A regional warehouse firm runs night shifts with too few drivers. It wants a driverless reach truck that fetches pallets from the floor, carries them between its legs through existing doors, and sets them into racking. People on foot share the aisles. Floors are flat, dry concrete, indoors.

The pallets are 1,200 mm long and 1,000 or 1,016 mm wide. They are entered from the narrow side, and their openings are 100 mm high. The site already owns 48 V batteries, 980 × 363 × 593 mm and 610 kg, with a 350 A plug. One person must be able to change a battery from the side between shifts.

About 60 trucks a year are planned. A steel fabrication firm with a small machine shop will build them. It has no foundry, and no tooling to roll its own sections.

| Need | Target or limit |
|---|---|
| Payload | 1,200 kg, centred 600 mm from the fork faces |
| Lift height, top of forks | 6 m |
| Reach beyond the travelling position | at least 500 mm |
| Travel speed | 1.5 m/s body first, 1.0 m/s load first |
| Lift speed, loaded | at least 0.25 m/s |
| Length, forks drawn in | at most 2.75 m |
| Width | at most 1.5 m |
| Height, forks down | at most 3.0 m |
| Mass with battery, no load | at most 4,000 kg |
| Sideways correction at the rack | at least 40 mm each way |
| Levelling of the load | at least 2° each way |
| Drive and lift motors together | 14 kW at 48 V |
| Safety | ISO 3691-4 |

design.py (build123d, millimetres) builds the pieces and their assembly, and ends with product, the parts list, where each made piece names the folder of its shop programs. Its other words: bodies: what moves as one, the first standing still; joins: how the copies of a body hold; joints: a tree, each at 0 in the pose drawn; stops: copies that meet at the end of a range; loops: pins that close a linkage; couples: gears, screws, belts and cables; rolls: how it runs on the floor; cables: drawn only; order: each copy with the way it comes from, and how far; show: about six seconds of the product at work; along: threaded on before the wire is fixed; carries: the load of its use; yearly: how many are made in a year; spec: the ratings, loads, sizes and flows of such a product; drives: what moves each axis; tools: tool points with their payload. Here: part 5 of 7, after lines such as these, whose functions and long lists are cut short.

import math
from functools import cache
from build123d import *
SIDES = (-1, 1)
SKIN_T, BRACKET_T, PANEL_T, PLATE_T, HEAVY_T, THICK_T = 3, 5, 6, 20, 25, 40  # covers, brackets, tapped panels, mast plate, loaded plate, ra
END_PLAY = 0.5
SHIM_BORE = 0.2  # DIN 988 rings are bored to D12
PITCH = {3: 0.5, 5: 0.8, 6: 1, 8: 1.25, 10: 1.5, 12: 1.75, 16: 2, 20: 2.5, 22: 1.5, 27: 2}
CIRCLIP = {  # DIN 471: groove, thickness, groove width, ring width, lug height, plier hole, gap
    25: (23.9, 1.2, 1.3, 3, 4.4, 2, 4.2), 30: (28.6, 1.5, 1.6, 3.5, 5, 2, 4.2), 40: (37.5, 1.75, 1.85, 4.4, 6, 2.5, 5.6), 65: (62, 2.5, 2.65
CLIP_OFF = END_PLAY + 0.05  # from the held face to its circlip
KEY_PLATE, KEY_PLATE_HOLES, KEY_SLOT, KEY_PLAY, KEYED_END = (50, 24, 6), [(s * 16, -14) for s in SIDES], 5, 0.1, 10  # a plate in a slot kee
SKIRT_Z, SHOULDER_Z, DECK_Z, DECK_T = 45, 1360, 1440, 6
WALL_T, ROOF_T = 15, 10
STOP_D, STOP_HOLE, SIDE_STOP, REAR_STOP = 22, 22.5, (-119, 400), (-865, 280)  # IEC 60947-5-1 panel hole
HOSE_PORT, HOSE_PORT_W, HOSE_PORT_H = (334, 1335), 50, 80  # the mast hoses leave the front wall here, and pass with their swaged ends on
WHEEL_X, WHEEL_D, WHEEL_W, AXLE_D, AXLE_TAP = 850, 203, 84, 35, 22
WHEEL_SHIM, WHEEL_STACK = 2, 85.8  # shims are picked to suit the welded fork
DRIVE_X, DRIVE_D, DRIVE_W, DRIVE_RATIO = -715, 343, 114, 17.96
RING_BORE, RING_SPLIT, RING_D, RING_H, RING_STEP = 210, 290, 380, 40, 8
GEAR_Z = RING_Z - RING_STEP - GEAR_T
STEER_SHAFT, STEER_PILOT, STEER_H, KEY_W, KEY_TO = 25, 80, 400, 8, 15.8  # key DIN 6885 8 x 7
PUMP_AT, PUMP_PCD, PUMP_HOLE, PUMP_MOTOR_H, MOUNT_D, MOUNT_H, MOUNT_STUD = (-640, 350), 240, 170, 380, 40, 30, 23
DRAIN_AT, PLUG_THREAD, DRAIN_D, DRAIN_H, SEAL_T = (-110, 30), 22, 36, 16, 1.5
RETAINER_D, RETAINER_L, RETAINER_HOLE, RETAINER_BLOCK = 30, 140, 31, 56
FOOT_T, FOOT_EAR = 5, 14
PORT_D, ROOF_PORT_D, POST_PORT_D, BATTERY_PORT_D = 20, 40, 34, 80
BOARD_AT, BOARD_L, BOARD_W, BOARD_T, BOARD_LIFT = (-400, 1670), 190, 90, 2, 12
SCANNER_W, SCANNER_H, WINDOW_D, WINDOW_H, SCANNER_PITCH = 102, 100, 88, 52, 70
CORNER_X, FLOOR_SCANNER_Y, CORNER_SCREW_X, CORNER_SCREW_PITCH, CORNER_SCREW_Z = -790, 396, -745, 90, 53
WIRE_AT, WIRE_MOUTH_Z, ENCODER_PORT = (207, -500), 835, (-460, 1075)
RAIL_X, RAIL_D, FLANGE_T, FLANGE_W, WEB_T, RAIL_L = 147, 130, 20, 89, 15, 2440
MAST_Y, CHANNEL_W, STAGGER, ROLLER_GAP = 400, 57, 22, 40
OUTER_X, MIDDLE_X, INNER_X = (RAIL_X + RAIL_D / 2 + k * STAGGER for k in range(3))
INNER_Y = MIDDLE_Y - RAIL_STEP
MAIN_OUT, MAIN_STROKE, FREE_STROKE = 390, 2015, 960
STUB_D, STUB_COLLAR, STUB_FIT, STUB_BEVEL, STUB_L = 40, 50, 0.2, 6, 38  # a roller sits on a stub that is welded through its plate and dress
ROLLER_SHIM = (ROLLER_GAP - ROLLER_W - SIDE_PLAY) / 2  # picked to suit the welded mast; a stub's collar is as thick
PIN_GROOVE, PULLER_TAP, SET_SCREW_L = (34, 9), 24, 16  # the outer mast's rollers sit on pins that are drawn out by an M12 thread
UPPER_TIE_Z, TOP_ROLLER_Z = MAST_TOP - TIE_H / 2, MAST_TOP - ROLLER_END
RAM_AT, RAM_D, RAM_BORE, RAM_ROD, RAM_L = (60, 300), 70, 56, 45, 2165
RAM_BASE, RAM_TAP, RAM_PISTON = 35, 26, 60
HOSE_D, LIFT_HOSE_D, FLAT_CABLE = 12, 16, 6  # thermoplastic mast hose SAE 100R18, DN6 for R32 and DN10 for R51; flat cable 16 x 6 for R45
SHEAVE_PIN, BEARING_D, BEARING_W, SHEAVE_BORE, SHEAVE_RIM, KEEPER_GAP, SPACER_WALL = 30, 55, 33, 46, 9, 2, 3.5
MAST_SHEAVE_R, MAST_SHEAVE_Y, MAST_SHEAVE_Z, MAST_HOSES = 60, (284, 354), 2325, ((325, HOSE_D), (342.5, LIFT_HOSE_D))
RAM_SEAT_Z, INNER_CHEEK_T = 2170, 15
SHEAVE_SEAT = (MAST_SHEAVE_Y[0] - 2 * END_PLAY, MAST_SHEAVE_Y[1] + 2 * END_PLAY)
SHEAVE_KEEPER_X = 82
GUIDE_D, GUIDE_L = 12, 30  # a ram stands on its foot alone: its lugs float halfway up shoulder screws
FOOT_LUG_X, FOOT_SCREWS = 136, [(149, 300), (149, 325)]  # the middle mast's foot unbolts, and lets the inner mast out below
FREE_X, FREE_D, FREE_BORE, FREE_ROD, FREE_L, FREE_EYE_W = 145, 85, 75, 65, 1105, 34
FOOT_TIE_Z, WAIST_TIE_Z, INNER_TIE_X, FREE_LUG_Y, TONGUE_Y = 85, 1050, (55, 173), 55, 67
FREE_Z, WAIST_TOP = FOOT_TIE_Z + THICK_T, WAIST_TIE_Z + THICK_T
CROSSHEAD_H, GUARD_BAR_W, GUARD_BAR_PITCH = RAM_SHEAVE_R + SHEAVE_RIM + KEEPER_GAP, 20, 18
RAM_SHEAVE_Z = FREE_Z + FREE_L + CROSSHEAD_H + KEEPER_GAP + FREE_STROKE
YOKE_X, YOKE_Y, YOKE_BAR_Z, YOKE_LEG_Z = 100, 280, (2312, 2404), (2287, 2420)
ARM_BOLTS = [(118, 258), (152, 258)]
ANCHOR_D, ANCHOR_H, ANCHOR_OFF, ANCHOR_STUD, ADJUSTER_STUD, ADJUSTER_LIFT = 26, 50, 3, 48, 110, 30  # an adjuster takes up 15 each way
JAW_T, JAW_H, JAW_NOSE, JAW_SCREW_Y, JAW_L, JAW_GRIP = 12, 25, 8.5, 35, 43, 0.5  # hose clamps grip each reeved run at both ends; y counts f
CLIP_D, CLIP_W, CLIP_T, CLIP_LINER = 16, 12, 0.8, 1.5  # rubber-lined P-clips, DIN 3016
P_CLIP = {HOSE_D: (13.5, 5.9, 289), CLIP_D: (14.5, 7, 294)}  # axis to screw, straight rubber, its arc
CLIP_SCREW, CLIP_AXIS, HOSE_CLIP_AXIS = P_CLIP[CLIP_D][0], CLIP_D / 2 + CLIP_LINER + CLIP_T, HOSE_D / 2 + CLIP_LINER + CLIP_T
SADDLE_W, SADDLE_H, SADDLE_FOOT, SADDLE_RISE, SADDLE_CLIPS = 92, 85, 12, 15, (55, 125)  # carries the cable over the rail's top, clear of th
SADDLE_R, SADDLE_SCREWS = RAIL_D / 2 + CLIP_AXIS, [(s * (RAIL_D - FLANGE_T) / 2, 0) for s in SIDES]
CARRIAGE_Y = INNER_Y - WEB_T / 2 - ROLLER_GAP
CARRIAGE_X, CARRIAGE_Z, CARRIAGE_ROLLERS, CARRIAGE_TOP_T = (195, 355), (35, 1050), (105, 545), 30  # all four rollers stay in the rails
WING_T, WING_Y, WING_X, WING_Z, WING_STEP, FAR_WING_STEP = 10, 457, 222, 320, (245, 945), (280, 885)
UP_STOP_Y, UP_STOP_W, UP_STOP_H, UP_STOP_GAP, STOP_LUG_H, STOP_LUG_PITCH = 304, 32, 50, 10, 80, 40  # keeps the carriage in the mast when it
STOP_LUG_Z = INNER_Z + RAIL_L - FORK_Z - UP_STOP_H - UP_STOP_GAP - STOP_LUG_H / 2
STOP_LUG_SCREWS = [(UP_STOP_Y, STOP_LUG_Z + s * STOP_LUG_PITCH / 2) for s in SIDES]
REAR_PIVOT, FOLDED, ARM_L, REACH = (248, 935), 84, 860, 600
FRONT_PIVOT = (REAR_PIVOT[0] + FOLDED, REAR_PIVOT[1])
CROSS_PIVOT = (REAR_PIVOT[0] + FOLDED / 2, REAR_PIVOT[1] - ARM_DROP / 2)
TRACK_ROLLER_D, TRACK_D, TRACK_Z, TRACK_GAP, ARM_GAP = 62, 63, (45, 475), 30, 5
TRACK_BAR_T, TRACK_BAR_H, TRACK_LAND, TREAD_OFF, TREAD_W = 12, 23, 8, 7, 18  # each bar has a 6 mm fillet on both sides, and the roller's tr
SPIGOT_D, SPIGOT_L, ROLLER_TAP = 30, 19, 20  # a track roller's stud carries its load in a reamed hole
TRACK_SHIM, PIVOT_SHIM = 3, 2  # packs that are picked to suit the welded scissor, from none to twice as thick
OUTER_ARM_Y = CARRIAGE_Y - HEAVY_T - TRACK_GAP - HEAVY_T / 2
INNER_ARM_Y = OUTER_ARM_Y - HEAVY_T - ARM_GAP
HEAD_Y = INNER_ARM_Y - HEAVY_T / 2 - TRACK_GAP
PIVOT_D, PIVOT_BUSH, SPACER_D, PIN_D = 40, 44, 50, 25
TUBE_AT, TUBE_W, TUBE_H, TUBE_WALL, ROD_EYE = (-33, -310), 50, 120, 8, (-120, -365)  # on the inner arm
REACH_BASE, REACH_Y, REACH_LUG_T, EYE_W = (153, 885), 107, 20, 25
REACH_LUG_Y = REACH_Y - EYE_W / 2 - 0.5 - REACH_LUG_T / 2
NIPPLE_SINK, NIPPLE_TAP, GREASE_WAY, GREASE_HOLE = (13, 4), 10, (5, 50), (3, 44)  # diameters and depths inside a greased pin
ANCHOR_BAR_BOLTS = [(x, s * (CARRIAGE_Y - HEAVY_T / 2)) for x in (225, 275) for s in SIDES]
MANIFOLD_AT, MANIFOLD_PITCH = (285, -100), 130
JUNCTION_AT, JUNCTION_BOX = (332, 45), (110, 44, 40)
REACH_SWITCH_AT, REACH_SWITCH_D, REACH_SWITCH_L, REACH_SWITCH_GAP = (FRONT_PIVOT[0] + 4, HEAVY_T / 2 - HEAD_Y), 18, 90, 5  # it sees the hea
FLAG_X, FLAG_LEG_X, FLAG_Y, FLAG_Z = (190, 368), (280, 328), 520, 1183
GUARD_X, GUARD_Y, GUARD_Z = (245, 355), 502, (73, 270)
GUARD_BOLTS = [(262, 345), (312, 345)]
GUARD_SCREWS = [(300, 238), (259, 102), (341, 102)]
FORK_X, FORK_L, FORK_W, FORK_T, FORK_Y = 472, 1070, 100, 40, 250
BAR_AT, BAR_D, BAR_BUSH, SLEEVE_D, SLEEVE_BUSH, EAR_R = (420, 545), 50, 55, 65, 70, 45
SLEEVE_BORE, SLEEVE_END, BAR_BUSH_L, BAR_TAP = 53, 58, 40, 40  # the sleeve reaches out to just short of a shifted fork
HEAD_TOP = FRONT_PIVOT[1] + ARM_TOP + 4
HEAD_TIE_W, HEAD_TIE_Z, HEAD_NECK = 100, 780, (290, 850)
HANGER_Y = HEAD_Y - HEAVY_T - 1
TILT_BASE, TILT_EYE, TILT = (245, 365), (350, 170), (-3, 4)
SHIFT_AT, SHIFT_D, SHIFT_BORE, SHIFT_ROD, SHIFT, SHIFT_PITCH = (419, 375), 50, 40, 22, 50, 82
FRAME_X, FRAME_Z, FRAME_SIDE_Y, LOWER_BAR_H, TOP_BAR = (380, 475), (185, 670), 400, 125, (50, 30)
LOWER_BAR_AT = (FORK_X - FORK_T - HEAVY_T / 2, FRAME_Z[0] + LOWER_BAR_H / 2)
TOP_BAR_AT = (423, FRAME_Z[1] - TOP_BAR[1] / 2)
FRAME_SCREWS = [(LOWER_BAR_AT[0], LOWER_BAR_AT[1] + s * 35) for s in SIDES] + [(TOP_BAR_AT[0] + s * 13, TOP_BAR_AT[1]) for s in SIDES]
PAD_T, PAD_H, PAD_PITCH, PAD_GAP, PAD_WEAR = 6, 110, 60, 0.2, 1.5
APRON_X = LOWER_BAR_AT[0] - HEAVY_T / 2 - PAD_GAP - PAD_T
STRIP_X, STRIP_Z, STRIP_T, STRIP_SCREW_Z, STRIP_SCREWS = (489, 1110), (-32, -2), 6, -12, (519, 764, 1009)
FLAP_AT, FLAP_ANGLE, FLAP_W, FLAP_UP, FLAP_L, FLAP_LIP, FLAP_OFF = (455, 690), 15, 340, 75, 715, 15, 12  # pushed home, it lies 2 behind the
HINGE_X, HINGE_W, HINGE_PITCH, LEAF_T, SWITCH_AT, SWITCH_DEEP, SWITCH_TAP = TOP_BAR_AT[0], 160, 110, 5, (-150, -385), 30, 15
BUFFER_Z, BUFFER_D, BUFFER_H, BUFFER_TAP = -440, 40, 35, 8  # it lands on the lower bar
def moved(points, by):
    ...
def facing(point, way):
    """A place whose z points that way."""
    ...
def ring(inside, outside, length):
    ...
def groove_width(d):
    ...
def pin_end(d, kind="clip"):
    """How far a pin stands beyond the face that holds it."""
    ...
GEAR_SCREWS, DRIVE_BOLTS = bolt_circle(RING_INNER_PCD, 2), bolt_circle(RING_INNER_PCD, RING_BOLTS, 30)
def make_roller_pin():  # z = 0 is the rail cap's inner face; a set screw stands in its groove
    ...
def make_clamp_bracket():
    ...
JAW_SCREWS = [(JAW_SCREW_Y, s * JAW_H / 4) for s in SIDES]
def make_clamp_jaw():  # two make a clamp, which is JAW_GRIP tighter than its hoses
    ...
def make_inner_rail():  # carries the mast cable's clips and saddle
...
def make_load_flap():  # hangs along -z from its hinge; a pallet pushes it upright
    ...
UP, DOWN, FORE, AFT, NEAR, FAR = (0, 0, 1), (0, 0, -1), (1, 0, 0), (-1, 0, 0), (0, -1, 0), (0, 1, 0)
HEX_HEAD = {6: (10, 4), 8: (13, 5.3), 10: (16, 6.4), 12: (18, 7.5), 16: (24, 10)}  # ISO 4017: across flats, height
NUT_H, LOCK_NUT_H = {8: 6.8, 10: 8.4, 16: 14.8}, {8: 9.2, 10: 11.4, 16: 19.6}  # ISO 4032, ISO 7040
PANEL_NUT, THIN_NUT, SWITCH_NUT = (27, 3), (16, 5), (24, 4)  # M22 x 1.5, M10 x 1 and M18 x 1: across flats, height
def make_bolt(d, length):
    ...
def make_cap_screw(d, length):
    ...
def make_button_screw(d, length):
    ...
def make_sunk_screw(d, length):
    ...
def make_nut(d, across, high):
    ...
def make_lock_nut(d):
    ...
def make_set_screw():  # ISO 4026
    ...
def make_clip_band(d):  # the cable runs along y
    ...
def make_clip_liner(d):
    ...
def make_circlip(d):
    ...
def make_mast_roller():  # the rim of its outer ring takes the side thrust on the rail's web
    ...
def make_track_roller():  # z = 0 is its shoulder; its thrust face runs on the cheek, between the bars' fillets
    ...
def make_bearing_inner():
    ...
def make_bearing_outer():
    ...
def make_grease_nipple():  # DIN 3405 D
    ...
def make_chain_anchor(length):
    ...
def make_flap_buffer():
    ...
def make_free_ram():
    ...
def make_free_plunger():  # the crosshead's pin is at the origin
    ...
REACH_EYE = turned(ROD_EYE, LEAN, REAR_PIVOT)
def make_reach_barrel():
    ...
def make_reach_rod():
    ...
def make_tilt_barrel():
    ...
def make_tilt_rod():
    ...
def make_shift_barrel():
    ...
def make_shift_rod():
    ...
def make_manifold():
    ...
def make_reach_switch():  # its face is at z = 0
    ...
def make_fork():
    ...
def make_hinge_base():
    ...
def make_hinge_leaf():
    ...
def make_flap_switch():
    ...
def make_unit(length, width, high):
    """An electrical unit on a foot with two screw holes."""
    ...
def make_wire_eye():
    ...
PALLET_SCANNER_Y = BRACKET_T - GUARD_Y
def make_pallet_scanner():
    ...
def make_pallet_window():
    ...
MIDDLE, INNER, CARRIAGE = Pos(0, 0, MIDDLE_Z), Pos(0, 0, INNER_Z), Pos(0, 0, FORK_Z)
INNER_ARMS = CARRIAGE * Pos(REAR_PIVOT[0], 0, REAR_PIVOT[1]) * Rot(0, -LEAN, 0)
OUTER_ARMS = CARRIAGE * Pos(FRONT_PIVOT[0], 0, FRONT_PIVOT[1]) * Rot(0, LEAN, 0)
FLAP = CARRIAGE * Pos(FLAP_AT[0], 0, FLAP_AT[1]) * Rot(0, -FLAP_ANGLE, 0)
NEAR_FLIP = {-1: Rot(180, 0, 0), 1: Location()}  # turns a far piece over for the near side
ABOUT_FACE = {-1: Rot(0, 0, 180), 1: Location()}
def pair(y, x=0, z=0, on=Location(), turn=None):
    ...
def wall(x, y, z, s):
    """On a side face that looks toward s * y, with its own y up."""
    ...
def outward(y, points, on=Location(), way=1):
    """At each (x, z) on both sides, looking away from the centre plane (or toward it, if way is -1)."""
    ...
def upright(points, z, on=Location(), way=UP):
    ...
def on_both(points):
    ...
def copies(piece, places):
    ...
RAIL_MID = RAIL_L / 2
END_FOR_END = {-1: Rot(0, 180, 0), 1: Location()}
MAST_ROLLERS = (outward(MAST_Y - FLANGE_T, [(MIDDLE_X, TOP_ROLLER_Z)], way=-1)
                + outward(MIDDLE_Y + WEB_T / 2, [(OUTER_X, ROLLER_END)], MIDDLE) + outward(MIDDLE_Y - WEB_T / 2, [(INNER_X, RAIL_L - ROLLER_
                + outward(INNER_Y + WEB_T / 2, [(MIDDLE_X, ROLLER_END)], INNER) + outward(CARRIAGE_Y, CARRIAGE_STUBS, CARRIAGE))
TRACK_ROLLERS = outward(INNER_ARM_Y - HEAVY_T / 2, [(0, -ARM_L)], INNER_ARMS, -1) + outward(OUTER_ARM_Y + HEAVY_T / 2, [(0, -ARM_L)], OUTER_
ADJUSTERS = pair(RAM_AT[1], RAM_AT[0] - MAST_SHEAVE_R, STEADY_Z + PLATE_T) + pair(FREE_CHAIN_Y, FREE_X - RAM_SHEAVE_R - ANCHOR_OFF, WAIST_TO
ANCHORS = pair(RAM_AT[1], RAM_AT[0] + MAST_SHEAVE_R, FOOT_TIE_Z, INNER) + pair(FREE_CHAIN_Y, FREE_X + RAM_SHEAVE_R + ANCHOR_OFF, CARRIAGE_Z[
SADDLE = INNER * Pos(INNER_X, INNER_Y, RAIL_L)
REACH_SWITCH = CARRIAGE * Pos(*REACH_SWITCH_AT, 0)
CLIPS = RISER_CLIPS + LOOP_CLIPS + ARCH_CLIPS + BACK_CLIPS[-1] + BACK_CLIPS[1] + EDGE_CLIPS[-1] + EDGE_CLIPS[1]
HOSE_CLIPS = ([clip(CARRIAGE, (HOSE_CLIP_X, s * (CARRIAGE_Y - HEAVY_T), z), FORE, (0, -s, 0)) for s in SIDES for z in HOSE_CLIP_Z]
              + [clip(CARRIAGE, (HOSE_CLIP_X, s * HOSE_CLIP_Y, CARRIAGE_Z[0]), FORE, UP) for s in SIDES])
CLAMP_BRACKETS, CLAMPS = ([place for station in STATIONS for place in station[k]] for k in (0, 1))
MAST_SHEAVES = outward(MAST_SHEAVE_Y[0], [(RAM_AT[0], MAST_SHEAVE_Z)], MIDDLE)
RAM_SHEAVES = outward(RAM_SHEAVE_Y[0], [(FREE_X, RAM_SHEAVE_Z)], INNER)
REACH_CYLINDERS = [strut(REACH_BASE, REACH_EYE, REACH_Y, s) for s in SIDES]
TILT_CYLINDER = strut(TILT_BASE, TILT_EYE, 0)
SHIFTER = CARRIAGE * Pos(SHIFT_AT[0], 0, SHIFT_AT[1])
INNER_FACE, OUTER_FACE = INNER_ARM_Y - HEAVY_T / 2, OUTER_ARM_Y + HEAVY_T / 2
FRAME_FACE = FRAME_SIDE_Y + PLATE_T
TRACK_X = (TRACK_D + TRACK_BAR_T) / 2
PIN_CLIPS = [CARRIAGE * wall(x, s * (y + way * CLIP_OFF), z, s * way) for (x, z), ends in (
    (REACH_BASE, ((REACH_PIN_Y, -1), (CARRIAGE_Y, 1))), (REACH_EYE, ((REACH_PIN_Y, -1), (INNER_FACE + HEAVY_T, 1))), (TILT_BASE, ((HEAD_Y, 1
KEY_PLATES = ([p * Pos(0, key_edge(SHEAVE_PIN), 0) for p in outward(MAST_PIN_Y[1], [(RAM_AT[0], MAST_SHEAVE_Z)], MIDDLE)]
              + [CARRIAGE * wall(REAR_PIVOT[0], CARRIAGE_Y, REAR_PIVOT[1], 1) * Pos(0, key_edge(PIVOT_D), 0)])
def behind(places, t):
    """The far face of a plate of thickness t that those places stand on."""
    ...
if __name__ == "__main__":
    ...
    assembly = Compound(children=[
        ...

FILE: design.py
        INNER * Pos(INNER_X, INNER_Y, RAIL_MID) * make_inner_rail(),  # Inner rail-1
        *copies(make_carriage_stop(), pair(UP_STOP_Y, INNER_FRONT, RAIL_L - UP_STOP_H, INNER)),  # Carriage stop
        MIDDLE * make_middle_foot(),  # Middle foot-1
        *copies(make_foot_lug(), pair(0, 0, HEAVY_T + PLATE_T / 2, MIDDLE, NEAR_FLIP)),  # Foot lug
        *copies(make_cap_screw(12, 45), upright(on_both(FOOT_SCREWS), 0, MIDDLE, DOWN)),  # Foot screw
        MIDDLE * Pos(0, 0, CROWN_Z) * make_middle_crown(),  # Middle crown-1
        *copies(make_outer_sheave_cheek(), pair(SHEAVE_SEAT[1] + PLATE_T / 2, on=MIDDLE)),  # Outer sheave cheek
        *copies(make_inner_sheave_cheek(), pair(SHEAVE_SEAT[0] - INNER_CHEEK_T / 2, on=MIDDLE)),  # Inner sheave cheek
        *copies(make_ram_seat(), pair(RAM_AT[1], RAM_AT[0], RAM_SEAT_Z + HEAVY_T / 2, MIDDLE, NEAR_FLIP)),  # Ram seat
        *copies(make_mast_sheave(), MAST_SHEAVES),  # Mast sheave
        *copies(make_bearing_inner(), MAST_SHEAVES + RAM_SHEAVES),  # Sheave bearing inner
        *copies(make_bearing_outer(), MAST_SHEAVES + RAM_SHEAVES),  # Sheave bearing outer
        *copies(make_sheave_spacer(), [p * Pos(0, 0, BEARING_W + END_PLAY) for p in MAST_SHEAVES]),  # Sheave spacer
        *copies(make_sheave_keeper(), pair(sum(SHEAVE_SEAT) / 2, SHEAVE_KEEPER_X, CROWN_Z, MIDDLE)),  # Sheave keeper
        *copies(make_mast_sheave_pin(), outward(MAST_PIN_Y[0], [(RAM_AT[0], MAST_SHEAVE_Z)], MIDDLE)),  # Mast sheave pin
        *copies(make_circlip(SHEAVE_PIN), outward(RAM_PIN_Y + CLIP_OFF, [(FREE_X, RAM_SHEAVE_Z)], INNER)),  # Sheave circlip
        *copies(make_key_plate(), KEY_PLATES),  # Key plate
        *copies(make_button_screw(6, 16), [p for place in KEY_PLATES for p in upright(KEY_PLATE_HOLES, KEY_PLATE[2], place)]),  # Key plate screw
        *copies(make_roller_pin(), MAST_ROLLERS[:2]),  # Roller pin

        *copies(make_set_screw(), pair(MAST_Y + PLATE_T / 2, MIDDLE_X, TOP_ROLLER_Z + PIN_GROOVE[0] / 2 + SET_SCREW_L)),  # Pin set screw
        *copies(make_rail_stub(), MAST_ROLLERS[2:8]),  # Rail stub
        *copies(make_carriage_stub(), MAST_ROLLERS[8:]),  # Carriage stub
        *copies(ring(STUB_D + SHIM_BORE, STUB_COLLAR, ROLLER_SHIM), [p * Pos(0, 0, ROLLER_SHIM) for p in MAST_ROLLERS] + MAST_ROLLERS[:2]),  # Roller shim
        *copies(make_mast_roller(), [p * Pos(0, 0, 2 * ROLLER_SHIM) for p in MAST_ROLLERS]),  # Mast roller
        *copies(make_chain_anchor(ADJUSTER_STUD), [seat * Pos(0, 0, ADJUSTER_LIFT) for seat in ADJUSTERS]),  # Chain adjuster
        *copies(make_nut(16, HEX_HEAD[16][0], NUT_H[16]), ADJUSTERS),  # Jam nut
        *copies(make_lock_nut(16), behind(ADJUSTERS[:2], PLATE_T) + behind(ADJUSTERS[2:], THICK_T)),  # Adjuster nut
        *copies(make_chain_anchor(ANCHOR_STUD), ANCHORS),  # Chain anchor
        *copies(make_lock_nut(16), behind(ANCHORS, HEAVY_T)),  # Anchor nut
        INNER * Pos(0, 0, FOOT_TIE_Z) * make_foot_tie(),  # Foot tie-1
        INNER * Pos(0, 0, WAIST_TIE_Z) * make_waist_tie(),  # Waist tie-1
        *copies(make_yoke_leg(), pair(YOKE_Y - PLATE_T / 2, on=INNER)),  # Yoke leg
        INNER * Pos(YOKE_X + PLATE_T / 2, 0, sum(YOKE_BAR_Z) / 2) * make_yoke_bar(),  # Yoke bar-1
        SADDLE * make_cable_saddle(),  # Cable saddle-1
        *copies(make_cap_screw(6, 25), upright(SADDLE_SCREWS, SADDLE_FOOT, SADDLE)),  # Saddle screw
        *copies(make_clip_band(CLIP_D), CLIPS),  # Clip band
        *copies(make_clip_liner(CLIP_D), CLIPS),  # Clip liner
        *copies(make_cap_screw(5, 10), [p * Pos(CLIP_SCREW, 0, 2 * CLIP_T + 0.2) for p in CLIPS]),  # Clip screw
        *copies(make_clip_band(HOSE_D), HOSE_CLIPS),  # Hose clip band
        *copies(make_clip_liner(HOSE_D), HOSE_CLIPS),  # Hose clip liner
        *copies(make_cap_screw(5, 10), [p * Pos(P_CLIP[HOSE_D][0], 0, 2 * CLIP_T + 0.2) for p in HOSE_CLIPS]),  # Hose clip screw
        *copies(make_clamp_bracket(), CLAMP_BRACKETS),  # Clamp bracket
        *copies(make_clamp_jaw(), [p * END_FOR_END[s] for s in (1, -1) for p in CLAMPS]),  # Clamp jaw
        *copies(make_cap_screw(6, 30), [p * facing((-JAW_T, *at), AFT) for p in CLAMPS for at in JAW_SCREWS]),  # Clamp screw
        *copies(make_chain_arm(), pair(0, 0, FOOT_TIE_Z - HEAVY_T / 2, INNER, NEAR_FLIP)),  # Chain arm
        *copies(make_bolt(12, 60), upright(on_both(ARM_BOLTS), FREE_Z, INNER)),  # Chain arm bolt
        INNER * Pos(FREE_X, 0, FREE_Z) * make_free_ram(),  # Free ram-1
        INNER * Pos(FREE_X, 0, RAM_SHEAVE_Z) * make_free_plunger(),  # Free plunger-1
        *copies(make_ram_sheave(), RAM_SHEAVES),  # Ram sheave
        INNER * Pos(FREE_X, 0, RAM_SHEAVE_Z + CROSSHEAD_H) * make_crosshead_keeper(),  # Crosshead keeper-1
        *copies(make_button_screw(6, 16), upright(moved(GUARD_BAR_SCREWS, (FREE_X, 0)), RAM_SHEAVE_Z + CROSSHEAD_H + PANEL_T, INNER)),  # Crosshead screw
        INNER * wall(FREE_X, -RAM_PIN_Y, RAM_SHEAVE_Z, 1) * make_ram_sheave_pin(),  # Ram sheave pin-1

        CARRIAGE * Pos(0, HEAVY_T / 2 - CARRIAGE_Y, 0) * make_near_carriage_cheek(),  # Near carriage cheek-1
        CARRIAGE * Pos(0, CARRIAGE_Y - HEAVY_T / 2, 0) * make_carriage_cheek(),  # Carriage cheek-1
        CARRIAGE * make_near_wing(),  # Near wing-1
        CARRIAGE * make_far_wing(),  # Far wing-1
        *copies(make_stop_lug(), pair(UP_STOP_Y, CARRIAGE_X[1] - WING_T, STOP_LUG_Z, CARRIAGE)),  # Stop lug
        *copies(make_button_screw(10, 25), [CARRIAGE * facing((CARRIAGE_X[1], s * y, z), FORE) for s in SIDES for y, z in STOP_LUG_SCREWS]),  # Stop lug screw
        CARRIAGE * Pos(0, 0, CARRIAGE_Z[1] - CARRIAGE_TOP_T) * make_carriage_top(),  # Carriage top-1
        *copies(make_cylinder_hanger(), pair(REACH_LUG_Y, on=CARRIAGE)),  # Cylinder hanger
        *copies(make_track_bar(), [CARRIAGE * Pos(x + k * TRACK_X, s * (y - way * TRACK_BAR_H / 2), TRACK_Z[0]) * ABOUT_FACE[s * way]
                                   for x, y, way in ((REAR_PIVOT[0], CARRIAGE_Y - HEAVY_T, 1), (FRONT_PIVOT[0], HEAD_Y, -1))
                                   for s in SIDES for k in SIDES]),  # Track bar
        CARRIAGE * Pos(0, 0, CARRIAGE_Z[0] - HEAVY_T) * make_anchor_bar(),  # Anchor bar-1
        *copies(make_bolt(12, 45), upright(ANCHOR_BAR_BOLTS, CARRIAGE_Z[0] - HEAVY_T, CARRIAGE, DOWN)),  # Anchor bar bolt
        CARRIAGE * make_wire_flag(),  # Wire flag-1
        CARRIAGE * facing((*WIRE_AT, FLAG_Z - BRACKET_T), DOWN) * make_wire_eye(),  # Wire eye-1
        CARRIAGE * make_scanner_guard(),  # Scanner guard-1
        CARRIAGE * make_pallet_scanner(),  # Pallet scanner-1
        CARRIAGE * Pos(sum(GUARD_X) / 2, PALLET_SCANNER_Y + 36, GUARD_Z[0] + 7) * make_pallet_window(),  # Pallet window-1
        *copies(make_button_screw(6, 12), [CARRIAGE * wall(x, -GUARD_Y, z, -1) for x, z in GUARD_SCREWS]),  # Pallet scanner screw
        *copies(make_button_screw(8, 16), [CARRIAGE * wall(x, -WING_Y - BRACKET_T, z, -1) for x, z in GUARD_BOLTS]),  # Guard screw
        CARRIAGE * Pos(*MANIFOLD_AT, CARRIAGE_Z[1]) * make_manifold(),  # Manifold-1
        *copies(make_bolt(8, 30), pair(MANIFOLD_PITCH / 2, 0, 15, CARRIAGE * Pos(*MANIFOLD_AT, CARRIAGE_Z[1]))),  # Manifold bolt
        CARRIAGE * Pos(*JUNCTION_AT, CARRIAGE_Z[1]) * Rot(0, 0, 90) * make_unit(*JUNCTION_BOX),  # Junction box-1
        *copies(make_cap_screw(5, 16), upright(JUNCTION_SCREWS, CARRIAGE_Z[1] + FOOT_T, CARRIAGE)),  # Junction screw
        REACH_SWITCH * Pos(0, 0, HEAD_TOP + REACH_SWITCH_GAP) * make_reach_switch(),  # Reach switch-1
        *copies(make_nut(REACH_SWITCH_D, *SWITCH_NUT), [REACH_SWITCH * Pos(0, 0, z) for z in (CARRIAGE_Z[1], CARRIAGE_Z[1] - CARRIAGE_TOP_T - SWITCH_NUT[1])]),  # Switch nut

        INNER_ARMS * Pos(0, -INNER_ARM_Y, 0) * make_near_inner_arm(),  # Near inner arm-1
        INNER_ARMS * Pos(0, INNER_ARM_Y, 0) * make_inner_arm(),  # Inner arm-1
        INNER_ARMS * Pos(TUBE_AT[0], 0, TUBE_AT[1]) * make_cross_tube(),  # Cross tube-1
        *copies(make_rod_lug(), pair(REACH_LUG_Y, on=INNER_ARMS)),  # Rod lug
        *copies(make_outer_arm(), pair(OUTER_ARM_Y, on=OUTER_ARMS, turn={s: ABOUT_FACE[-s] for s in SIDES})),  # Outer arm
        *copies(ring(PIVOT_D, PIVOT_BUSH, HEAVY_T), outward(INNER_FACE, [REAR_PIVOT, CROSS_PIVOT], CARRIAGE) + outward(OUTER_FACE - HEAVY_T, [FRONT_PIVOT, CROSS_PIVOT], CARRIAGE)),  # Arm bush
        *copies(ring(SPIGOT_D + SHIM_BORE, 42, TRACK_SHIM), TRACK_ROLLERS),  # Track shim
        *copies(make_track_roller(), [p * Pos(0, 0, TRACK_SHIM) for p in TRACK_ROLLERS]),  # Track roller
        *copies(make_sunk_screw(20, 45), behind(TRACK_ROLLERS, HEAVY_T)),  # Roller screw
        CARRIAGE * wall(REAR_PIVOT[0], -CARRIAGE_Y, REAR_PIVOT[1], 1) * make_rear_shaft(),  # Rear shaft-1
        CARRIAGE * wall(FRONT_PIVOT[0], -SHAFT_Y, FRONT_PIVOT[1], 1) * make_front_shaft(),  # Front shaft-1
        CARRIAGE * wall(CROSS_PIVOT[0], -SHAFT_Y, CROSS_PIVOT[1], 1) * make_cross_pin(),  # Cross pin-1
        *copies(make_thrust_washer(), outward(INNER_FACE + HEAVY_T, [CROSS_PIVOT], CARRIAGE)),  # Thrust washer
        *copies(make_pivot_spacer(), outward(INNER_FACE + HEAVY_T + END_PLAY, [REAR_PIVOT], CARRIAGE) + outward(HEAD_Y + END_PLAY, [FRONT_PIVOT], CARRIAGE)),  # Pivot spacer
        *copies(ring(PIVOT_D + SHIM_BORE, SPACER_D, PIVOT_SHIM), outward(OUTER_FACE, [FRONT_PIVOT], CARRIAGE) + outward(OUTER_FACE, [CROSS_PIVOT], CARRIAGE)),  # Pivot shim
        *copies(make_circlip(PIVOT_D), outward(SHAFT_Y + CLIP_OFF, [FRONT_PIVOT], CARRIAGE) + outward(SHAFT_Y + CLIP_OFF, [CROSS_PIVOT], CARRIAGE)),  # Pivot circlip
        *copies(make_reach_barrel(), REACH_CYLINDERS),  # Reach barrel
        *copies(make_reach_rod(), REACH_CYLINDERS),  # Reach rod
        *copies(make_reach_base_pin(), outward(REACH_PIN_Y, [REACH_BASE], CARRIAGE)),  # Reach base pin
        *copies(make_reach_rod_pin(), outward(REACH_PIN_Y, [REACH_EYE], CARRIAGE)),  # Reach rod pin
        *copies(make_grease_nipple(), outward(CARRIAGE_Y + pin_end(PIN_D) - NIPPLE_SINK[1], [REACH_BASE], CARRIAGE)),  # Grease nipple
        *copies(make_circlip(PIN_D), PIN_CLIPS),  # Pin circlip

        *copies(make_head_cheek(), pair(HEAD_Y - HEAVY_T / 2, on=CARRIAGE)),  # Head cheek
        CARRIAGE * make_hose_post(),  # Hose post-1
        *copies(make_head_tie(), [CARRIAGE * Pos(FRONT_PIVOT[0], 0, z) for z in (TRACK_Z[0] + PLATE_T, HEAD_TIE_Z)]),  # Head tie
        *copies(ring(SLEEVE_D, SLEEVE_BUSH, HEAVY_T), outward(HEAD_Y - HEAVY_T, [BAR_AT], CARRIAGE)),  # Sleeve bush
        *copies(make_apron_hanger(), pair(HANGER_Y - PLATE_T / 2, on=CARRIAGE)),  # Apron hanger
        CARRIAGE * Pos(APRON_X - PLATE_T, 0, LOWER_BAR_AT[1]) * make_apron_plate(),  # Apron plate-1
        CARRIAGE * Pos(APRON_X, 0, LOWER_BAR_AT[1]) * make_thrust_pad(),  # Thrust pad-1
        *copies(make_sunk_screw(5, 16), [CARRIAGE * facing((APRON_X + PAD_T - PAD_WEAR, y, LOWER_BAR_AT[1] + z), FORE) for y, z in PAD_SCREWS]),  # Pad screw
        CARRIAGE * wall(BAR_AT[0], -HEAD_Y, BAR_AT[1], 1) * make_tilt_sleeve(),  # Tilt sleeve-1
        *copies(ring(BAR_D, BAR_BUSH, BAR_BUSH_L), outward(HEAD_Y + pin_end(SLEEVE_D) - BAR_BUSH_L, [BAR_AT], CARRIAGE)),  # Bar bush
        *copies(make_circlip(SLEEVE_D), outward(HEAD_Y + CLIP_OFF, [BAR_AT], CARRIAGE)),  # Sleeve circlip
        TILT_CYLINDER * make_tilt_barrel(),  # Tilt barrel-1
        TILT_CYLINDER * make_tilt_rod(),  # Tilt rod-1
        CARRIAGE * wall(TILT_BASE[0], -HEAD_Y, TILT_BASE[1], 1) * make_tilt_base_pin(),  # Tilt base pin-1
        CARRIAGE * wall(TILT_EYE[0], -HANGER_Y - END_PLAY, TILT_EYE[1], 1) * make_tilt_rod_pin(),  # Tilt rod pin-1
        SHIFTER * make_shift_barrel(),  # Shift barrel-1
        SHIFTER * make_shift_rod(),  # Shift rod-1
        *copies(make_bolt(10, 30), [CARRIAGE * wall(x, -HANGER_Y, z, -1) for x, z in SHIFT_BOLTS]),  # Shift barrel bolt

        CARRIAGE * wall(BAR_AT[0], -FRAME_SIDE_Y, BAR_AT[1], 1) * make_fork_bar(),  # Fork bar-1
        CARRIAGE * Pos(LOWER_BAR_AT[0], 0, LOWER_BAR_AT[1]) * make_lower_bar(),  # Lower bar-1
        CARRIAGE * Pos(TOP_BAR_AT[0], 0, TOP_BAR_AT[1]) * make_top_bar(),  # Top bar-1
        *copies(make_frame_side(), pair(FRAME_SIDE_Y + PLATE_T / 2, on=CARRIAGE)),  # Frame side
        *copies(make_button_screw(10, 35), outward(FRAME_FACE, FRAME_SCREWS, CARRIAGE)),  # Frame screw
        *copies(ring(17, 30, 3), outward(FRAME_FACE, [BAR_AT], CARRIAGE)),  # Bar washer
        *copies(make_bolt(16, 50), outward(FRAME_FACE + 3, [BAR_AT], CARRIAGE)),  # Bar bolt
        *copies(ring(13, 24, 2.5), outward(FRAME_FACE, [SHIFT_AT], CARRIAGE)),  # Rod washer
        *copies(make_bolt(12, 45), outward(FRAME_FACE + 2.5, [SHIFT_AT], CARRIAGE)),  # Rod bolt
        *copies(make_fork(), pair(FORK_Y, on=CARRIAGE)),  # Fork
        *copies(make_bolt(12, 45), [CARRIAGE * facing((LOWER_BAR_AT[0] - HEAVY_T / 2, s * FORK_Y, LOWER_BAR_AT[1]), AFT) for s in SIDES]),  # Fork bolt
        *copies(make_fork_strip(), pair(FORK_Y + (FORK_W + STRIP_T) / 2, on=CARRIAGE)),  # Fork strip
        *copies(make_button_screw(6, 16), outward(FORK_Y + FORK_W / 2 + STRIP_T, [(x, STRIP_SCREW_Z) for x in STRIP_SCREWS], CARRIAGE)),  # Strip screw
        CARRIAGE * Pos(FLAP_AT[0], 0, FLAP_AT[1]) * make_hinge_base(),  # Hinge base-1
        FLAP * make_hinge_leaf(),  # Hinge leaf-1
        *copies(make_cap_screw(6, 16), pair(HINGE_PITCH / 2, HINGE_X, FRAME_Z[1] + 6, CARRIAGE)),  # Hinge screw
        FLAP * make_load_flap(),  # Load flap-1
        FLAP * make_flap_switch(),  # Flap switch-1
        *copies(make_button_screw(5, 8), [FLAP * facing((FLAP_OFF + SKIN_T, *p), FORE) for p in FLAP_SCREWS]),  # Flap screw
        *copies(make_button_screw(5, 16), [FLAP * facing((FLAP_OFF + SKIN_T, *p), FORE) for p in SWITCH_SCREWS]),  # Switch screw
        FLAP * facing((FLAP_OFF, 0, BUFFER_Z), AFT) * make_flap_buffer(),  # Flap buffer-1
        FLAP * facing((FLAP_OFF + SKIN_T, 0, BUFFER_Z), FORE) * make_button_screw(8, 10),  # Buffer screw-1
    ])


# Parts list: how many of each piece, and what it is. A screw without a lock nut goes in with medium thread locker; the mast bolts are 10.9, the others 8.8 or better.
# The track rollers' screws are drawn to 240 N m.

WHITE, BLACK, ZINC, DARK = "#e9e7e0 paint", "#1c1d1c paint", "zinc steel", "blackened steel"
S235, S355, DC01, C45, CRMO = "mild steel S235", "structural steel S355", "steel DC01", "steel C45", "alloy steel 42CrMo4"
PARTS = {}


def made(material, finish, **counts):
    for folder, count in counts.items():
        PARTS[folder.replace("_", " ").capitalize()] = count, {"folder": folder, "material": material, "finish": finish}


def bought(name, count, what, finish, material=None, grams=None, threads=(), flexible=False):
    words = {"material": material, "grams": grams, "threads": list(threads), "flexible": flexible}
    PARTS[name] = count, {"bought": what, "finish": finish, **{k: v for k, v in words.items() if v}}


def standard(finish, *rows):
    for name, count, what in rows:
        bought(name, count, what, finish)


def thread(d, points, way, depth, male=False, pitch=None):
    return [{"male": male, "d": d, "pitch": pitch or PITCH[d], "from": list(p), "to": list(Vector(p) + Vector(way) * depth)} for p in points]


def stud(d, length, z=0, pitch=None):
    return thread(d, [(0, 0, z)], DOWN, length, True, pitch)


made(S235, WHITE, shell=1, bulkhead=1, tunnel_floor=1, tunnel_roof=1, retainer_block=2, battery_skid=2, battery_guide=2, top_deck=1, cabinet_floor=1, cabinet_frame=2, control_panel=1,
     bridge_strut=1, sensor_bridge=1, aerial_tab=2, scanner_cradle=1, scanner_seat=2, fork_strip=2, wheel_cover=1)
made(S355, WHITE, front_wall=1, drive_deck=1, leg=2, outer_cheek=2, inner_cheek=1, near_inner_cheek=1, leg_nose=2, mast_hook=2, mast_lug=4)
made(DC01, WHITE, hatch=2, rear_door=1, cabinet_back=1, cabinet_front=1, cabinet_roof=1, cabinet_door=2, rear_visor=1, scanner_hood=1)
made(S235, BLACK, corner_bracket=2, front_bracket=1, tank_base=1, suction_boss=1, drain_boss=1, tank_rim=1, tank_lid=1, clamp_bracket=8, cable_saddle=1,
     encoder_plate=1, near_wing=1, far_wing=1, wire_flag=1, scanner_guard=1, hose_post=1, crosshead_keeper=1)
made(DC01, BLACK, tank_wall=2, gear_guard=1)
made(DC01, "steel", tank_baffle=1)
made("rubber NBR", "black rubber", tank_gasket=1)
made(S355, BLACK, mast_clamp=4, rail_cap=2, mast_side=2, mast_foot=1, trunnion=2, lower_tie_leg=2, tie_doubler=2, upper_tie_leg=2, lower_tie_bar=1, upper_tie_bar=1, ram_steady=2,
     rail_stub=6, carriage_stub=4, foot_lug=2,
     carriage_stop=2, stop_lug=2, sheave_keeper=2, middle_foot=1, middle_crown=1, outer_sheave_cheek=2, inner_sheave_cheek=2, ram_seat=2, foot_tie=1, waist_tie=1, chain_arm=2,
     yoke_leg=2, yoke_bar=1, carriage_cheek=1, near_carriage_cheek=1, carriage_top=1, cylinder_hanger=2, anchor_bar=1, outer_arm=2, inner_arm=1, near_inner_arm=1,
     cross_tube=1, rod_lug=2, head_cheek=2, head_tie=2, apron_hanger=2, apron_plate=1, frame_side=2, top_bar=1)
made("high-strength structural steel S690QL", BLACK, outer_rail=2, middle_rail=2, inner_rail=1, near_inner_rail=1)  # warmed to 150 C before welding
made(CRMO, BLACK, lower_bar=1)
made("wear steel 450 HB", BLACK, track_bar=8)
made(CRMO, "steel", wheel_axle=2, roller_pin=2, mast_sheave_pin=2, ram_sheave_pin=1, rear_shaft=1, front_shaft=1, cross_pin=1, reach_base_pin=2, reach_rod_pin=2, tilt_sleeve=1,
     tilt_base_pin=1, tilt_rod_pin=1, fork_bar=1)
made(C45, DARK, mast_sheave=2, ram_sheave=2, ring_gear=1)
made("case-hardening steel 16MnCr5", DARK, steering_pinion=1)
made(S235, ZINC, axle_keeper=2, pivot_spacer=4, sheave_spacer=2, hatch_peg=4, clamp_jaw=16)
made(DC01, ZINC, mast_shim=4, ram_shim=2)
made(S355, DARK, key_plate=3, steering_dog=1)
made("aluminium 5052-H32", "aluminium", power_panel=1)
made("aluminium 5052-H32", "#3a3a36 paint", load_flap=1)
made("acetal (POM)", "white plastic", thrust_washer=2, thrust_pad=1)
made("FR4", "green", driver_board=1)

standard(ZINC, ("Ring bolt", 6, "ISO4762 M12x45"), ("Gearbox bolt", 4, "ISO4762 M12x70"), ("Dog bolt", 2, "ISO4762 M12x100"), ("Gear screw", 2, "ISO10642 M8x35"),
         ("Steering bolt", 4, "ISO4017 M10x35"), ("Pump nut", 3, "ISO7040 M8"), ("Socket screw", 2, "ISO4762 M6x40"), ("Wheel cover screw", 6, "ISO7380 M8x16"),
         ("Filter screw", 2, "ISO4762 M6x16"), ("Tank bolt", 2, "ISO4017 M10x25"), ("Valve bolt", 2, "ISO4017 M10x35"), ("Power unit screw", 12, "ISO4762 M5x12"),
         ("Panel bolt", 4, "ISO4017 M8x20"), ("Corner nut", 4, "ISO7040 M10"), ("Gear guard screw", 3, "ISO7380 M8x16"), ("Floor scanner screw", 6, "ISO4762 M5x12"), ("Vent screw", 8, "ISO7380 M5x12"),
         ("Rear door screw", 4, "ISO7380 M8x12"), ("Cabinet bolt", 4, "ISO4017 M6x12"), ("Cabinet door screw", 8, "ISO7380 M6x10"), ("Control unit screw", 10, "ISO4762 M5x10"),
         ("Board screw", 6, "ISO4762 M3x8"), ("Laser bolt", 2, "ISO4017 M6x20"), ("Rear scanner screw", 2, "ISO4762 M5x12"), ("Cradle screw", 4, "ISO7380 M5x8"),
         ("Side scanner screw", 4, "ISO4762 M6x12"), ("Hood bolt", 4, "ISO4017 M10x35"), ("Hood nut", 4, "ISO7040 M10"), ("Ram foot bolt", 3, "ISO4017 M16x60"),
         ("Jam nut", 4, "ISO4032 M16"), ("Adjuster nut", 4, "ISO7040 M16"), ("Aerial nut", 2, "ISO4035 M10x1"),
         ("Lid screw", 8, "ISO4762 M6x16"), ("Front bracket screw", 2, "ISO7380 M8x20"), ("Clamp screw", 16, "ISO4762 M6x30"), ("Junction screw", 2, "ISO4762 M5x16"),
         ("Anchor nut", 4, "ISO7040 M16"), ("Chain arm bolt", 4, "ISO4017 M12x60"), ("Pallet scanner screw", 3, "ISO7380 M6x12"),
         ("Manifold bolt", 2, "ISO4017 M8x30"), ("Pad screw", 2, "ISO10642 M5x16"), ("Shift barrel bolt", 2, "ISO4017 M10x30"), ("Bar washer", 2, "ISO7089 M16"),
         ("Bar bolt", 2, "ISO4017 M16x50"), ("Rod washer", 2, "ISO7089 M12"), ("Rod bolt", 2, "ISO4017 M12x45"), ("Hinge screw", 2, "ISO4762 M6x16"))
standard(DARK, ("Axle screw", 2, "ISO10642 M8x20"), ("Keeper screw", 4, "ISO10642 M6x16"), ("Corner screw", 4, "ISO7380 M10x30"), ("Hatch screw", 4, "ISO7380 M5x12"),
         ("Encoder plate screw", 2, "ISO7380 M8x25"), ("Encoder screw", 4, "ISO4762 M6x35"), ("Mast bolt", 8, "ISO4017 M16x55"), ("Plunger screw", 2, "ISO4762 M12x45"),
         ("Anchor bar bolt", 4, "ISO4017 M12x45"), ("Guard screw", 2, "ISO7380 M8x16"), ("Frame screw", 8, "ISO7380 M10x35"), ("Fork bolt", 2, "ISO4017 M12x45"),
         ("Key plate screw", 6, "ISO7380 M6x16"), ("Strip screw", 6, "ISO7380 M6x16"), ("Flap screw", 2, "ISO7380 M5x8"), ("Switch screw", 2, "ISO7380 M5x16"),
         ("Buffer screw", 1, "ISO7380 M8x10"), ("Clip screw", 15, "ISO4762 M5x10"), ("Stop lug screw", 4, "ISO7380 M10x25"), ("Crosshead screw", 2, "ISO7380 M6x16"),
         ("Hose clip screw", 6, "ISO4762 M5x10"), ("Saddle screw", 2, "ISO4762 M6x25"), ("Foot screw", 4, "ISO4762 M12x45"), ("Pin set screw", 2, f"ISO4026 M8x{SET_SCREW_L}"))
bought("Roller screw", 4, "countersunk socket screw DIN 7991 M20 x 45, 10.9", DARK, "steel", threads=stud(20, 36, -9))
bought("Ram lug bolt", 4, f"shoulder screw {GUIDE_D} x {GUIDE_L}, M10, ISO 7379, 12.9", DARK, "alloy steel 12.9", 49, stud(10, 13, -3))

bought("Drain plug", 1, "screw plug DIN908 M22x1.5, steel, hexagon socket 10", ZINC, S235, 51, stud(PLUG_THREAD, 12, -2))
bought("Drain seal", 1, f"sealing ring DIN 7603 A 22 x 27 x {SEAL_T}", "copper", "copper", 2.5)
bought("Ram band", 2, "worm-drive band clamp DIN 3017, 60 to 80, 9 wide", "stainless steel", "stainless steel 304", 25)
for name, count, d in (("Pinion circlip", 1, STEER_SHAFT), ("Sheave circlip", 2, SHEAVE_PIN), ("Pivot circlip", 4, PIVOT_D), ("Sleeve circlip", 2, SLEEVE_D), ("Pin circlip", 10, PIN_D)):
    bought(name, count, f"shaft circlip DIN 471 {d} x {CIRCLIP[d][1]}, groove {CIRCLIP[d][0]} x {groove_width(d):g}", "blackened spring steel", "spring steel", flexible=True)
for name, count, sizes in (("Arm bush", 8, (PIVOT_D, PIVOT_BUSH, HEAVY_T)), ("Sleeve bush", 2, (SLEEVE_D, SLEEVE_BUSH, HEAVY_T)), ("Bar bush", 2, (BAR_D, BAR_BUSH, BAR_BUSH_L))):
    bought(name, count, "wrapped composite bush {} x {} x {}".format(*sizes), "tin-plated steel", "mild steel strip with sintered bronze and PTFE lining")
for name, count, hole, t in (("Deck", 2, PORT_D, DECK_T), ("Hose", 2, f"{HOSE_PORT_W} x {HOSE_PORT_H}", WALL_T), ("Battery", 1, BATTERY_PORT_D, ROOF_T), ("Wall", 1, PORT_D, WALL_T), ("Roof", 1, ROOF_PORT_D, SKIN_T),
                             ("Bridge", 1, PORT_D, 2 * BRACKET_T), ("Panel", 1, PORT_D, PANEL_T), ("Hood", 2, PORT_D, SKIN_T), ("Post", 1, POST_PORT_D, BRACKET_T)):
    bought(f"{name} grommet", count, f"easy-fit open grommet, hole {hole}, wall {t}", "black rubber", "rubber EPDM", flexible=True)
bought("Standoff", 6, "hexagon standoff M3 x 12, male and female", "brass", "brass", 2, stud(3, 5) + thread(3, [(0, 0, BOARD_LIFT)], DOWN, 8))
bought("Battery retainer", 2, f"clevis pin ISO2341 B {RETAINER_D} x {RETAINER_L}, 8 mm cross hole, zinc-plated", ZINC, "free-cutting steel", 750)
bought("Panel nut", 8, "panel nut M22 x 1.5", "nickel", "brass", 7, thread(STOP_D, [(0, 0, 0)], UP, PANEL_NUT[1]))
for name, count, d, band, liner in (("Clip", len(CLIPS), CLIP_D, 6.8, 1.7), ("Hose clip", len(HOSE_CLIPS), HOSE_D, 5.9, 1.3)):
    bought(f"{name} band", count, f"P-clip {d} mm, band 12 wide, rubber-lined steel, M5", DARK, "zinc steel", band, flexible=True)
    bought(f"{name} liner", count, f"P-clip {d} mm, band 12 wide, rubber-lined steel, M5", "black rubber", "rubber", liner, flexible=True)
bought("Mast roller", 12, "mast guide roller 40 x 88.8 x 36, full complement, sealed, 48 kN dynamic, 68 kN static", "steel", "bearing steel", 1250)
bought("Track roller", 4, "track roller 62 on a 30 mm stud, sealed, with thrust face", "steel", "bearing steel", 470, thread(20, [(0, 0, -SPIGOT_L)], UP, SPIGOT_L + ROLLER_TAP))
for name, count, d, outside, t, grams in (("Roller shim", 14, STUB_D, STUB_COLLAR, ROLLER_SHIM, 11), ("Track shim", 4, SPIGOT_D, 42, TRACK_SHIM, 16), ("Pivot shim", 4, PIVOT_D, SPACER_D, PIVOT_SHIM, 11)):
    bought(name, count, f"pack of shim rings DIN 988 {d} x {outside}, {t:.2g} thick", "steel", "spring steel", grams)
SHEAVE_BEARING = "full-complement sheave bearing SL04 5006 PP C3, 30 x 55 x 34, sealed, 49 kN dynamic, 70 kN static"
bought("Sheave bearing inner", 4, SHEAVE_BEARING, "steel", "bearing steel", 220)
bought("Sheave bearing outer", 4, SHEAVE_BEARING, "steel", "bearing steel", 130)
bought("Grease nipple", 2, "flush grease nipple DIN 3405 D M6", "brass", "brass", 2, stud(6, 5))
bought("Wheel shim", 4, f"support ring DIN 988 {AXLE_D} x {AXLE_D + 10} x {WHEEL_SHIM}", "steel", "spring steel", 10)
bought("Chain anchor", 4, f"leaf chain anchor M16 x {ANCHOR_STUD} for BL544", DARK, "steel", 250, stud(16, ANCHOR_STUD))
bought("Chain adjuster", 4, f"leaf chain anchor M16 x {ADJUSTER_STUD} for BL544", DARK, "steel", 340, stud(16, ADJUSTER_STUD))

LOAD_WHEEL = "polyurethane load wheel 203 x 84, bore 35, ball-bearing, 2200 kg"
bought("Load wheel", 2, LOAD_WHEEL, "#7a1f1c paint", "cast iron", 7500)
bought("Load tyre", 2, LOAD_WHEEL, "#7a1f1c rubber", "polyurethane", 1150)
bought("Wheel bearings", 2, LOAD_WHEEL, "steel", "bearing steel", 900)
DRIVE_UNIT = f"drive unit: 48 V 5 kW induction motor, bevel gearbox {DRIVE_RATIO}:1, 60 N m spring brake, two-channel safety speed encoder, wheel 343 x 114"
bought("Drive gearbox", 1, DRIVE_UNIT, BLACK, "cast iron", 35000, thread(12, [(*p, GEAR_Z) for p in DRIVE_BOLTS], DOWN, 20))
bought("Traction motor", 1, DRIVE_UNIT, "#2a2a2a paint", "steel", 42000)
bought("Traction brake", 1, DRIVE_UNIT, ZINC, "steel", 6000)
bought("Drive hub", 1, DRIVE_UNIT, "steel", "steel", 15000)
bought("Drive tyre", 1, DRIVE_UNIT, "#c9813f rubber", "polyurethane", 4700)
SLEWING_RING = "bolted crossed roller bearing 210 x 380 x 40, sealed, static 281 kN"
bought("Slewing ring outer", 1, SLEWING_RING, "steel", "bearing steel", 12500)
bought("Slewing ring inner", 1, SLEWING_RING, "steel", "bearing steel", 10000, thread(8, [(*p, -RING_STEP) for p in GEAR_SCREWS], UP, 16))
STEERING_MOTOR = "steering gear motor 48 V 0.6 kW, planetary gearbox 30:1, two-channel safety absolute encoder, keyed shaft 25"
bought("Steering motor", 1, STEERING_MOTOR, "aluminium", "aluminium", 14000)
bought("Steering shaft", 1, STEERING_MOTOR, "steel", "steel", 900)
PUMP_UNIT = "pump unit: 48 V 9 kW induction motor with gear pump 16 mL, 32 L/min at 16 MPa"
bought("Pump motor", 1, PUMP_UNIT, "#2a2a2a paint", "steel", 48000)
bought("Gear pump", 1, PUMP_UNIT, "aluminium", "aluminium", 4000)
bought("Rubber mount", 3, "rubber buffer mount 40 x 30 M8, two studs 23 mm", "black rubber", "rubber CR", 93, stud(8, MOUNT_STUD) + thread(8, [(0, 0, MOUNT_H)], UP, MOUNT_STUD, male=True))
bought("Oil filter", 1, "tank-top return filter 10 um, 60 L/min, with down pipe, filler and breather", "aluminium", "aluminium", 1000)
bought("Dipstick", 1, "oil dipstick plug M22 x 1.5 with seal and two marks", "black plastic", "pa6", 45, stud(PLUG_THREAD, 12))
bought("Valve block", 1, "hydraulic valve block 24 V: proportional lift and lower, load holding, two ports for the carriage, relief 160 bar, slack-chain pressure switch", "aluminium", "aluminium", 6000)
bought("Manifold", 1, "solenoid valve manifold 24 V for reach, tilt and shift, with load-holding valves", "#303030 paint", "aluminium", 2800)
bought("Horn", 1, "disc horn 24 V 40 W, M8 stud", "black plastic", "steel", 250, stud(8, 14))
MAIN_RAM = f"hydraulic cylinder, single-acting, plunger {RAM_ROD} x {MAIN_STROKE}, burst valve, 180 bar"
bought("Main ram", 2, MAIN_RAM, BLACK, "steel", 24500, thread(16, [(0, 0, 0)], UP, RAM_TAP))
bought("Main plunger", 2, MAIN_RAM, "chrome", "steel, hard chromed", 27500, thread(12, [(0, 0, 0)], DOWN, 26))
FREE_RAM = f"hydraulic cylinder, single-acting, hollow plunger {FREE_ROD} x {FREE_STROKE}, burst valve, 180 bar"
bought("Free ram", 1, FREE_RAM, BLACK, "steel", 12500, thread(16, [(0, 0, 0)], UP, RAM_TAP))
bought("Free plunger", 1, FREE_RAM, "chrome", "steel, hard chromed", 17000, thread(6, [(*p, CROSSHEAD_H) for p in GUARD_BAR_SCREWS], DOWN, 14))
REACH_CYLINDER = "hydraulic cylinder 50/25 x 86 with position sensor, bushed eye ends for 25 mm pins, 180 bar"
bought("Reach barrel", 2, REACH_CYLINDER, BLACK, "steel", 3200)
bought("Reach rod", 2, REACH_CYLINDER, "chrome", "steel, hard chromed", 1500)
TILT_UNIT = "hydraulic cylinder 63/35 x 30 with position sensor, bushed cross tubes for 25 mm pins, 180 bar"
bought("Tilt barrel", 1, TILT_UNIT, BLACK, "steel", 4000)
bought("Tilt rod", 1, TILT_UNIT, "chrome", "steel, hard chromed", 2400)
SHIFT_UNIT = "hydraulic cylinder 40/22 x 100, through rod, with position sensor, 180 bar"
bought("Shift barrel", 1, SHIFT_UNIT, BLACK, "steel", 1800, thread(10, [(x - SHIFT_AT[0], PLATE_T - HANGER_Y, z - SHIFT_AT[1]) for x, z in SHIFT_BOLTS], FAR, 14))
bought("Shift rod", 1, SHIFT_UNIT, "chrome", "steel, hard chromed", 2550, [t for s in SIDES for t in thread(12, [(0, s * FRAME_SIDE_Y, 0)], (0, -s, 0), 28)])
bought("Fork", 2, "forged shaft-mount fork 1070 x 100 x 40 with tip sensor and lead grooves, 1000 kg at 600", "#242524 paint", CRMO, 50000, thread(12, [(FORK_X - FORK_T, 0, LOWER_BAR_AT[1])], FORE, 24)
       + [t for s in SIDES for t in thread(6, [(x, s * FORK_W / 2, STRIP_SCREW_Z) for x in STRIP_SCREWS], (0, -s, 0), 14)])
SPRING_HINGE = "spring hinge 160, 5 N m, with a rest stop"
bought("Hinge base", 1, SPRING_HINGE, DARK, "steel", 600)
bought("Hinge leaf", 1, SPRING_HINGE, DARK, "steel", 550, thread(5, [(FLAP_OFF, *p) for p in FLAP_SCREWS], AFT, LEAF_T))
bought("Flap switch", 1, "inductive proximity switch 24 V, block form, 12 mm range", "black plastic", "pa6", 70, thread(5, [(FLAP_OFF, *p) for p in SWITCH_SCREWS], AFT, SWITCH_TAP))
bought("Reach switch", 1, "inductive safety switch M18 x 1, 24 V, 8 mm range, two OSSD outputs, PL d", "nickel", "brass", 110, thread(REACH_SWITCH_D, [(0, 0, 0)], UP, REACH_SWITCH_L - 15, True, 1))
bought("Switch nut", 2, "sensor nut M18 x 1", "nickel", "brass", 8, thread(REACH_SWITCH_D, [(0, 0, 0)], UP, SWITCH_NUT[1], pitch=1))
bought("Flap buffer", 1, "rubber buffer mount 40 x 35 M8, two tapped holes", "black rubber", "rubber", 90, thread(8, [(0, 0, 0)], UP, BUFFER_TAP) + thread(8, [(0, 0, BUFFER_H)], DOWN, BUFFER_TAP))

BATTERY = "traction battery 48 V 340 Ah, lead-acid, in a steel case"
bought("Battery case", 1, BATTERY, "#6f7168 paint", "steel", 90000)
bought("Battery cells", 1, BATTERY, "#1f3f8f plastic", "lead-acid cells", 520000)
BATTERY_CONNECTOR = "battery connector pair 350 A, with a pull handle on the battery's half"
bought("Battery socket", 1, BATTERY_CONNECTOR, "black plastic", "pc", 280)
bought("Battery plug", 1, BATTERY_CONNECTOR, "black plastic", "pc", 340)
for name, what, finish, grams in (
        ("Main inverter", "dual inverter 48 V 450 A for traction and pump, CAN, safe torque off", "#2b2f36 plastic", 7000),
        ("Steering inverter", "steering inverter 48 V 45 A, CAN", "#2b2f36 plastic", 900), ("Main contactor", "main contactor 48 V 400 A, 24 V coil, with mirror contact", "black plastic", 900),
        ("Main fuse", "fuse holder with a slow 355 A main fuse and a 20 A control fuse", "#7a4a2a plastic", 250), ("Steering fuse", "fuse holder with a 50 A fuse", "#7a4a2a plastic", 150),
        ("Vehicle computer", "fanless vehicle computer 24 V 40 W, CAN and Ethernet", "aluminium", 2600), ("Radio", "wireless bridge 24 V 6 W", "grey plastic", 350),
        ("Safety controller", "safety controller 24 V 10 W, two channels, with motion monitor", "yellow plastic", 900), ("Converter", "DC converter 48 V to 24 V 600 W, fused, with enable input", "aluminium", 1400),
        ("Terminal rail", "fused terminal blocks on 35 mm rail", "grey plastic", 900), ("Precharge unit", "precharge unit 48 V: fused relay with 24 V coil, and resistor 22 ohm 100 W", "aluminium", 300),
        ("Junction box", "junction box IP67 for 24 V, CAN, Ethernet and two safety channels", "black plastic", 250)):
    bought(name, 1, what, finish, "electronics", grams)
STOP_BUTTON = "one-piece emergency stop M22 x 1.5 for panels to 8 mm, 40 mm mushroom, twist release, 2 NC"
bought("Stop button", 4, STOP_BUTTON, "#d8d8d0 plastic", "pa6", 42, stud(STOP_D, 11))
bought("Stop head", 4, STOP_BUTTON, "#b3201c plastic", "pa6", 14)
bought("Stop legend", 4, "legend disc 60 for a 22 mm stop button", "yellow plastic", "pvc", 4)
bought("Key switch", 1, "one-piece key switch M22 x 1.5, off, manual and automatic, 2 NO", "chrome", "zinc", 70, stud(STOP_D, 11))
bought("Reset button", 1, "one-piece push button M22 x 1.5, flush, 1 NO", "blue plastic", "pa6", 25, stud(STOP_D, 11))
bought("Pendant socket", 1, "panel socket M12, 8 poles, in an M22 x 1.5 housing", "nickel", "brass", 45, stud(STOP_D, 11))
bought("Latch", 6, "flush compression latch 90 x 30", "#18181a plastic", "pa6", 40)
bought("Latch barrel", 6, "keyed barrel screw M6 of a flush latch", "chrome", "zinc", 10, stud(6, 16))
bought("Door pull", 2, "snap-in flush pull 136 x 35", "#18181a plastic", "pa6", 25)
FILTER_FAN = "filter fan 150, 24 V 7 W, 90 m3/h"
bought("Vent frame", 2, FILTER_FAN, "#e9e7e0 plastic", "abs", 90)
bought("Vent louvre", 2, FILTER_FAN, "#a9aaa3 plastic", "abs", 80)
bought("Vent fan", 2, FILTER_FAN, "black plastic", "pbt, glass-filled", 420)
SCANNER = "safety laser scanner 270 deg, 3 m field, 24 V 8 W"
bought("Scanner", 4, SCANNER, "#d9c20f paint", "aluminium", 1050, thread(5, [(0, s * SCANNER_PITCH / 2, 0) for s in SIDES], UP, 10)
       + thread(5, [(SCANNER_W / 2, s * SCANNER_PITCH / 2, SCANNER_H + WINDOW_H / 2 - CORNER_SCREW_Z) for s in SIDES], AFT, 10))
bought("Scanner window", 4, SCANNER, "#141414 plastic", "pc", 150)
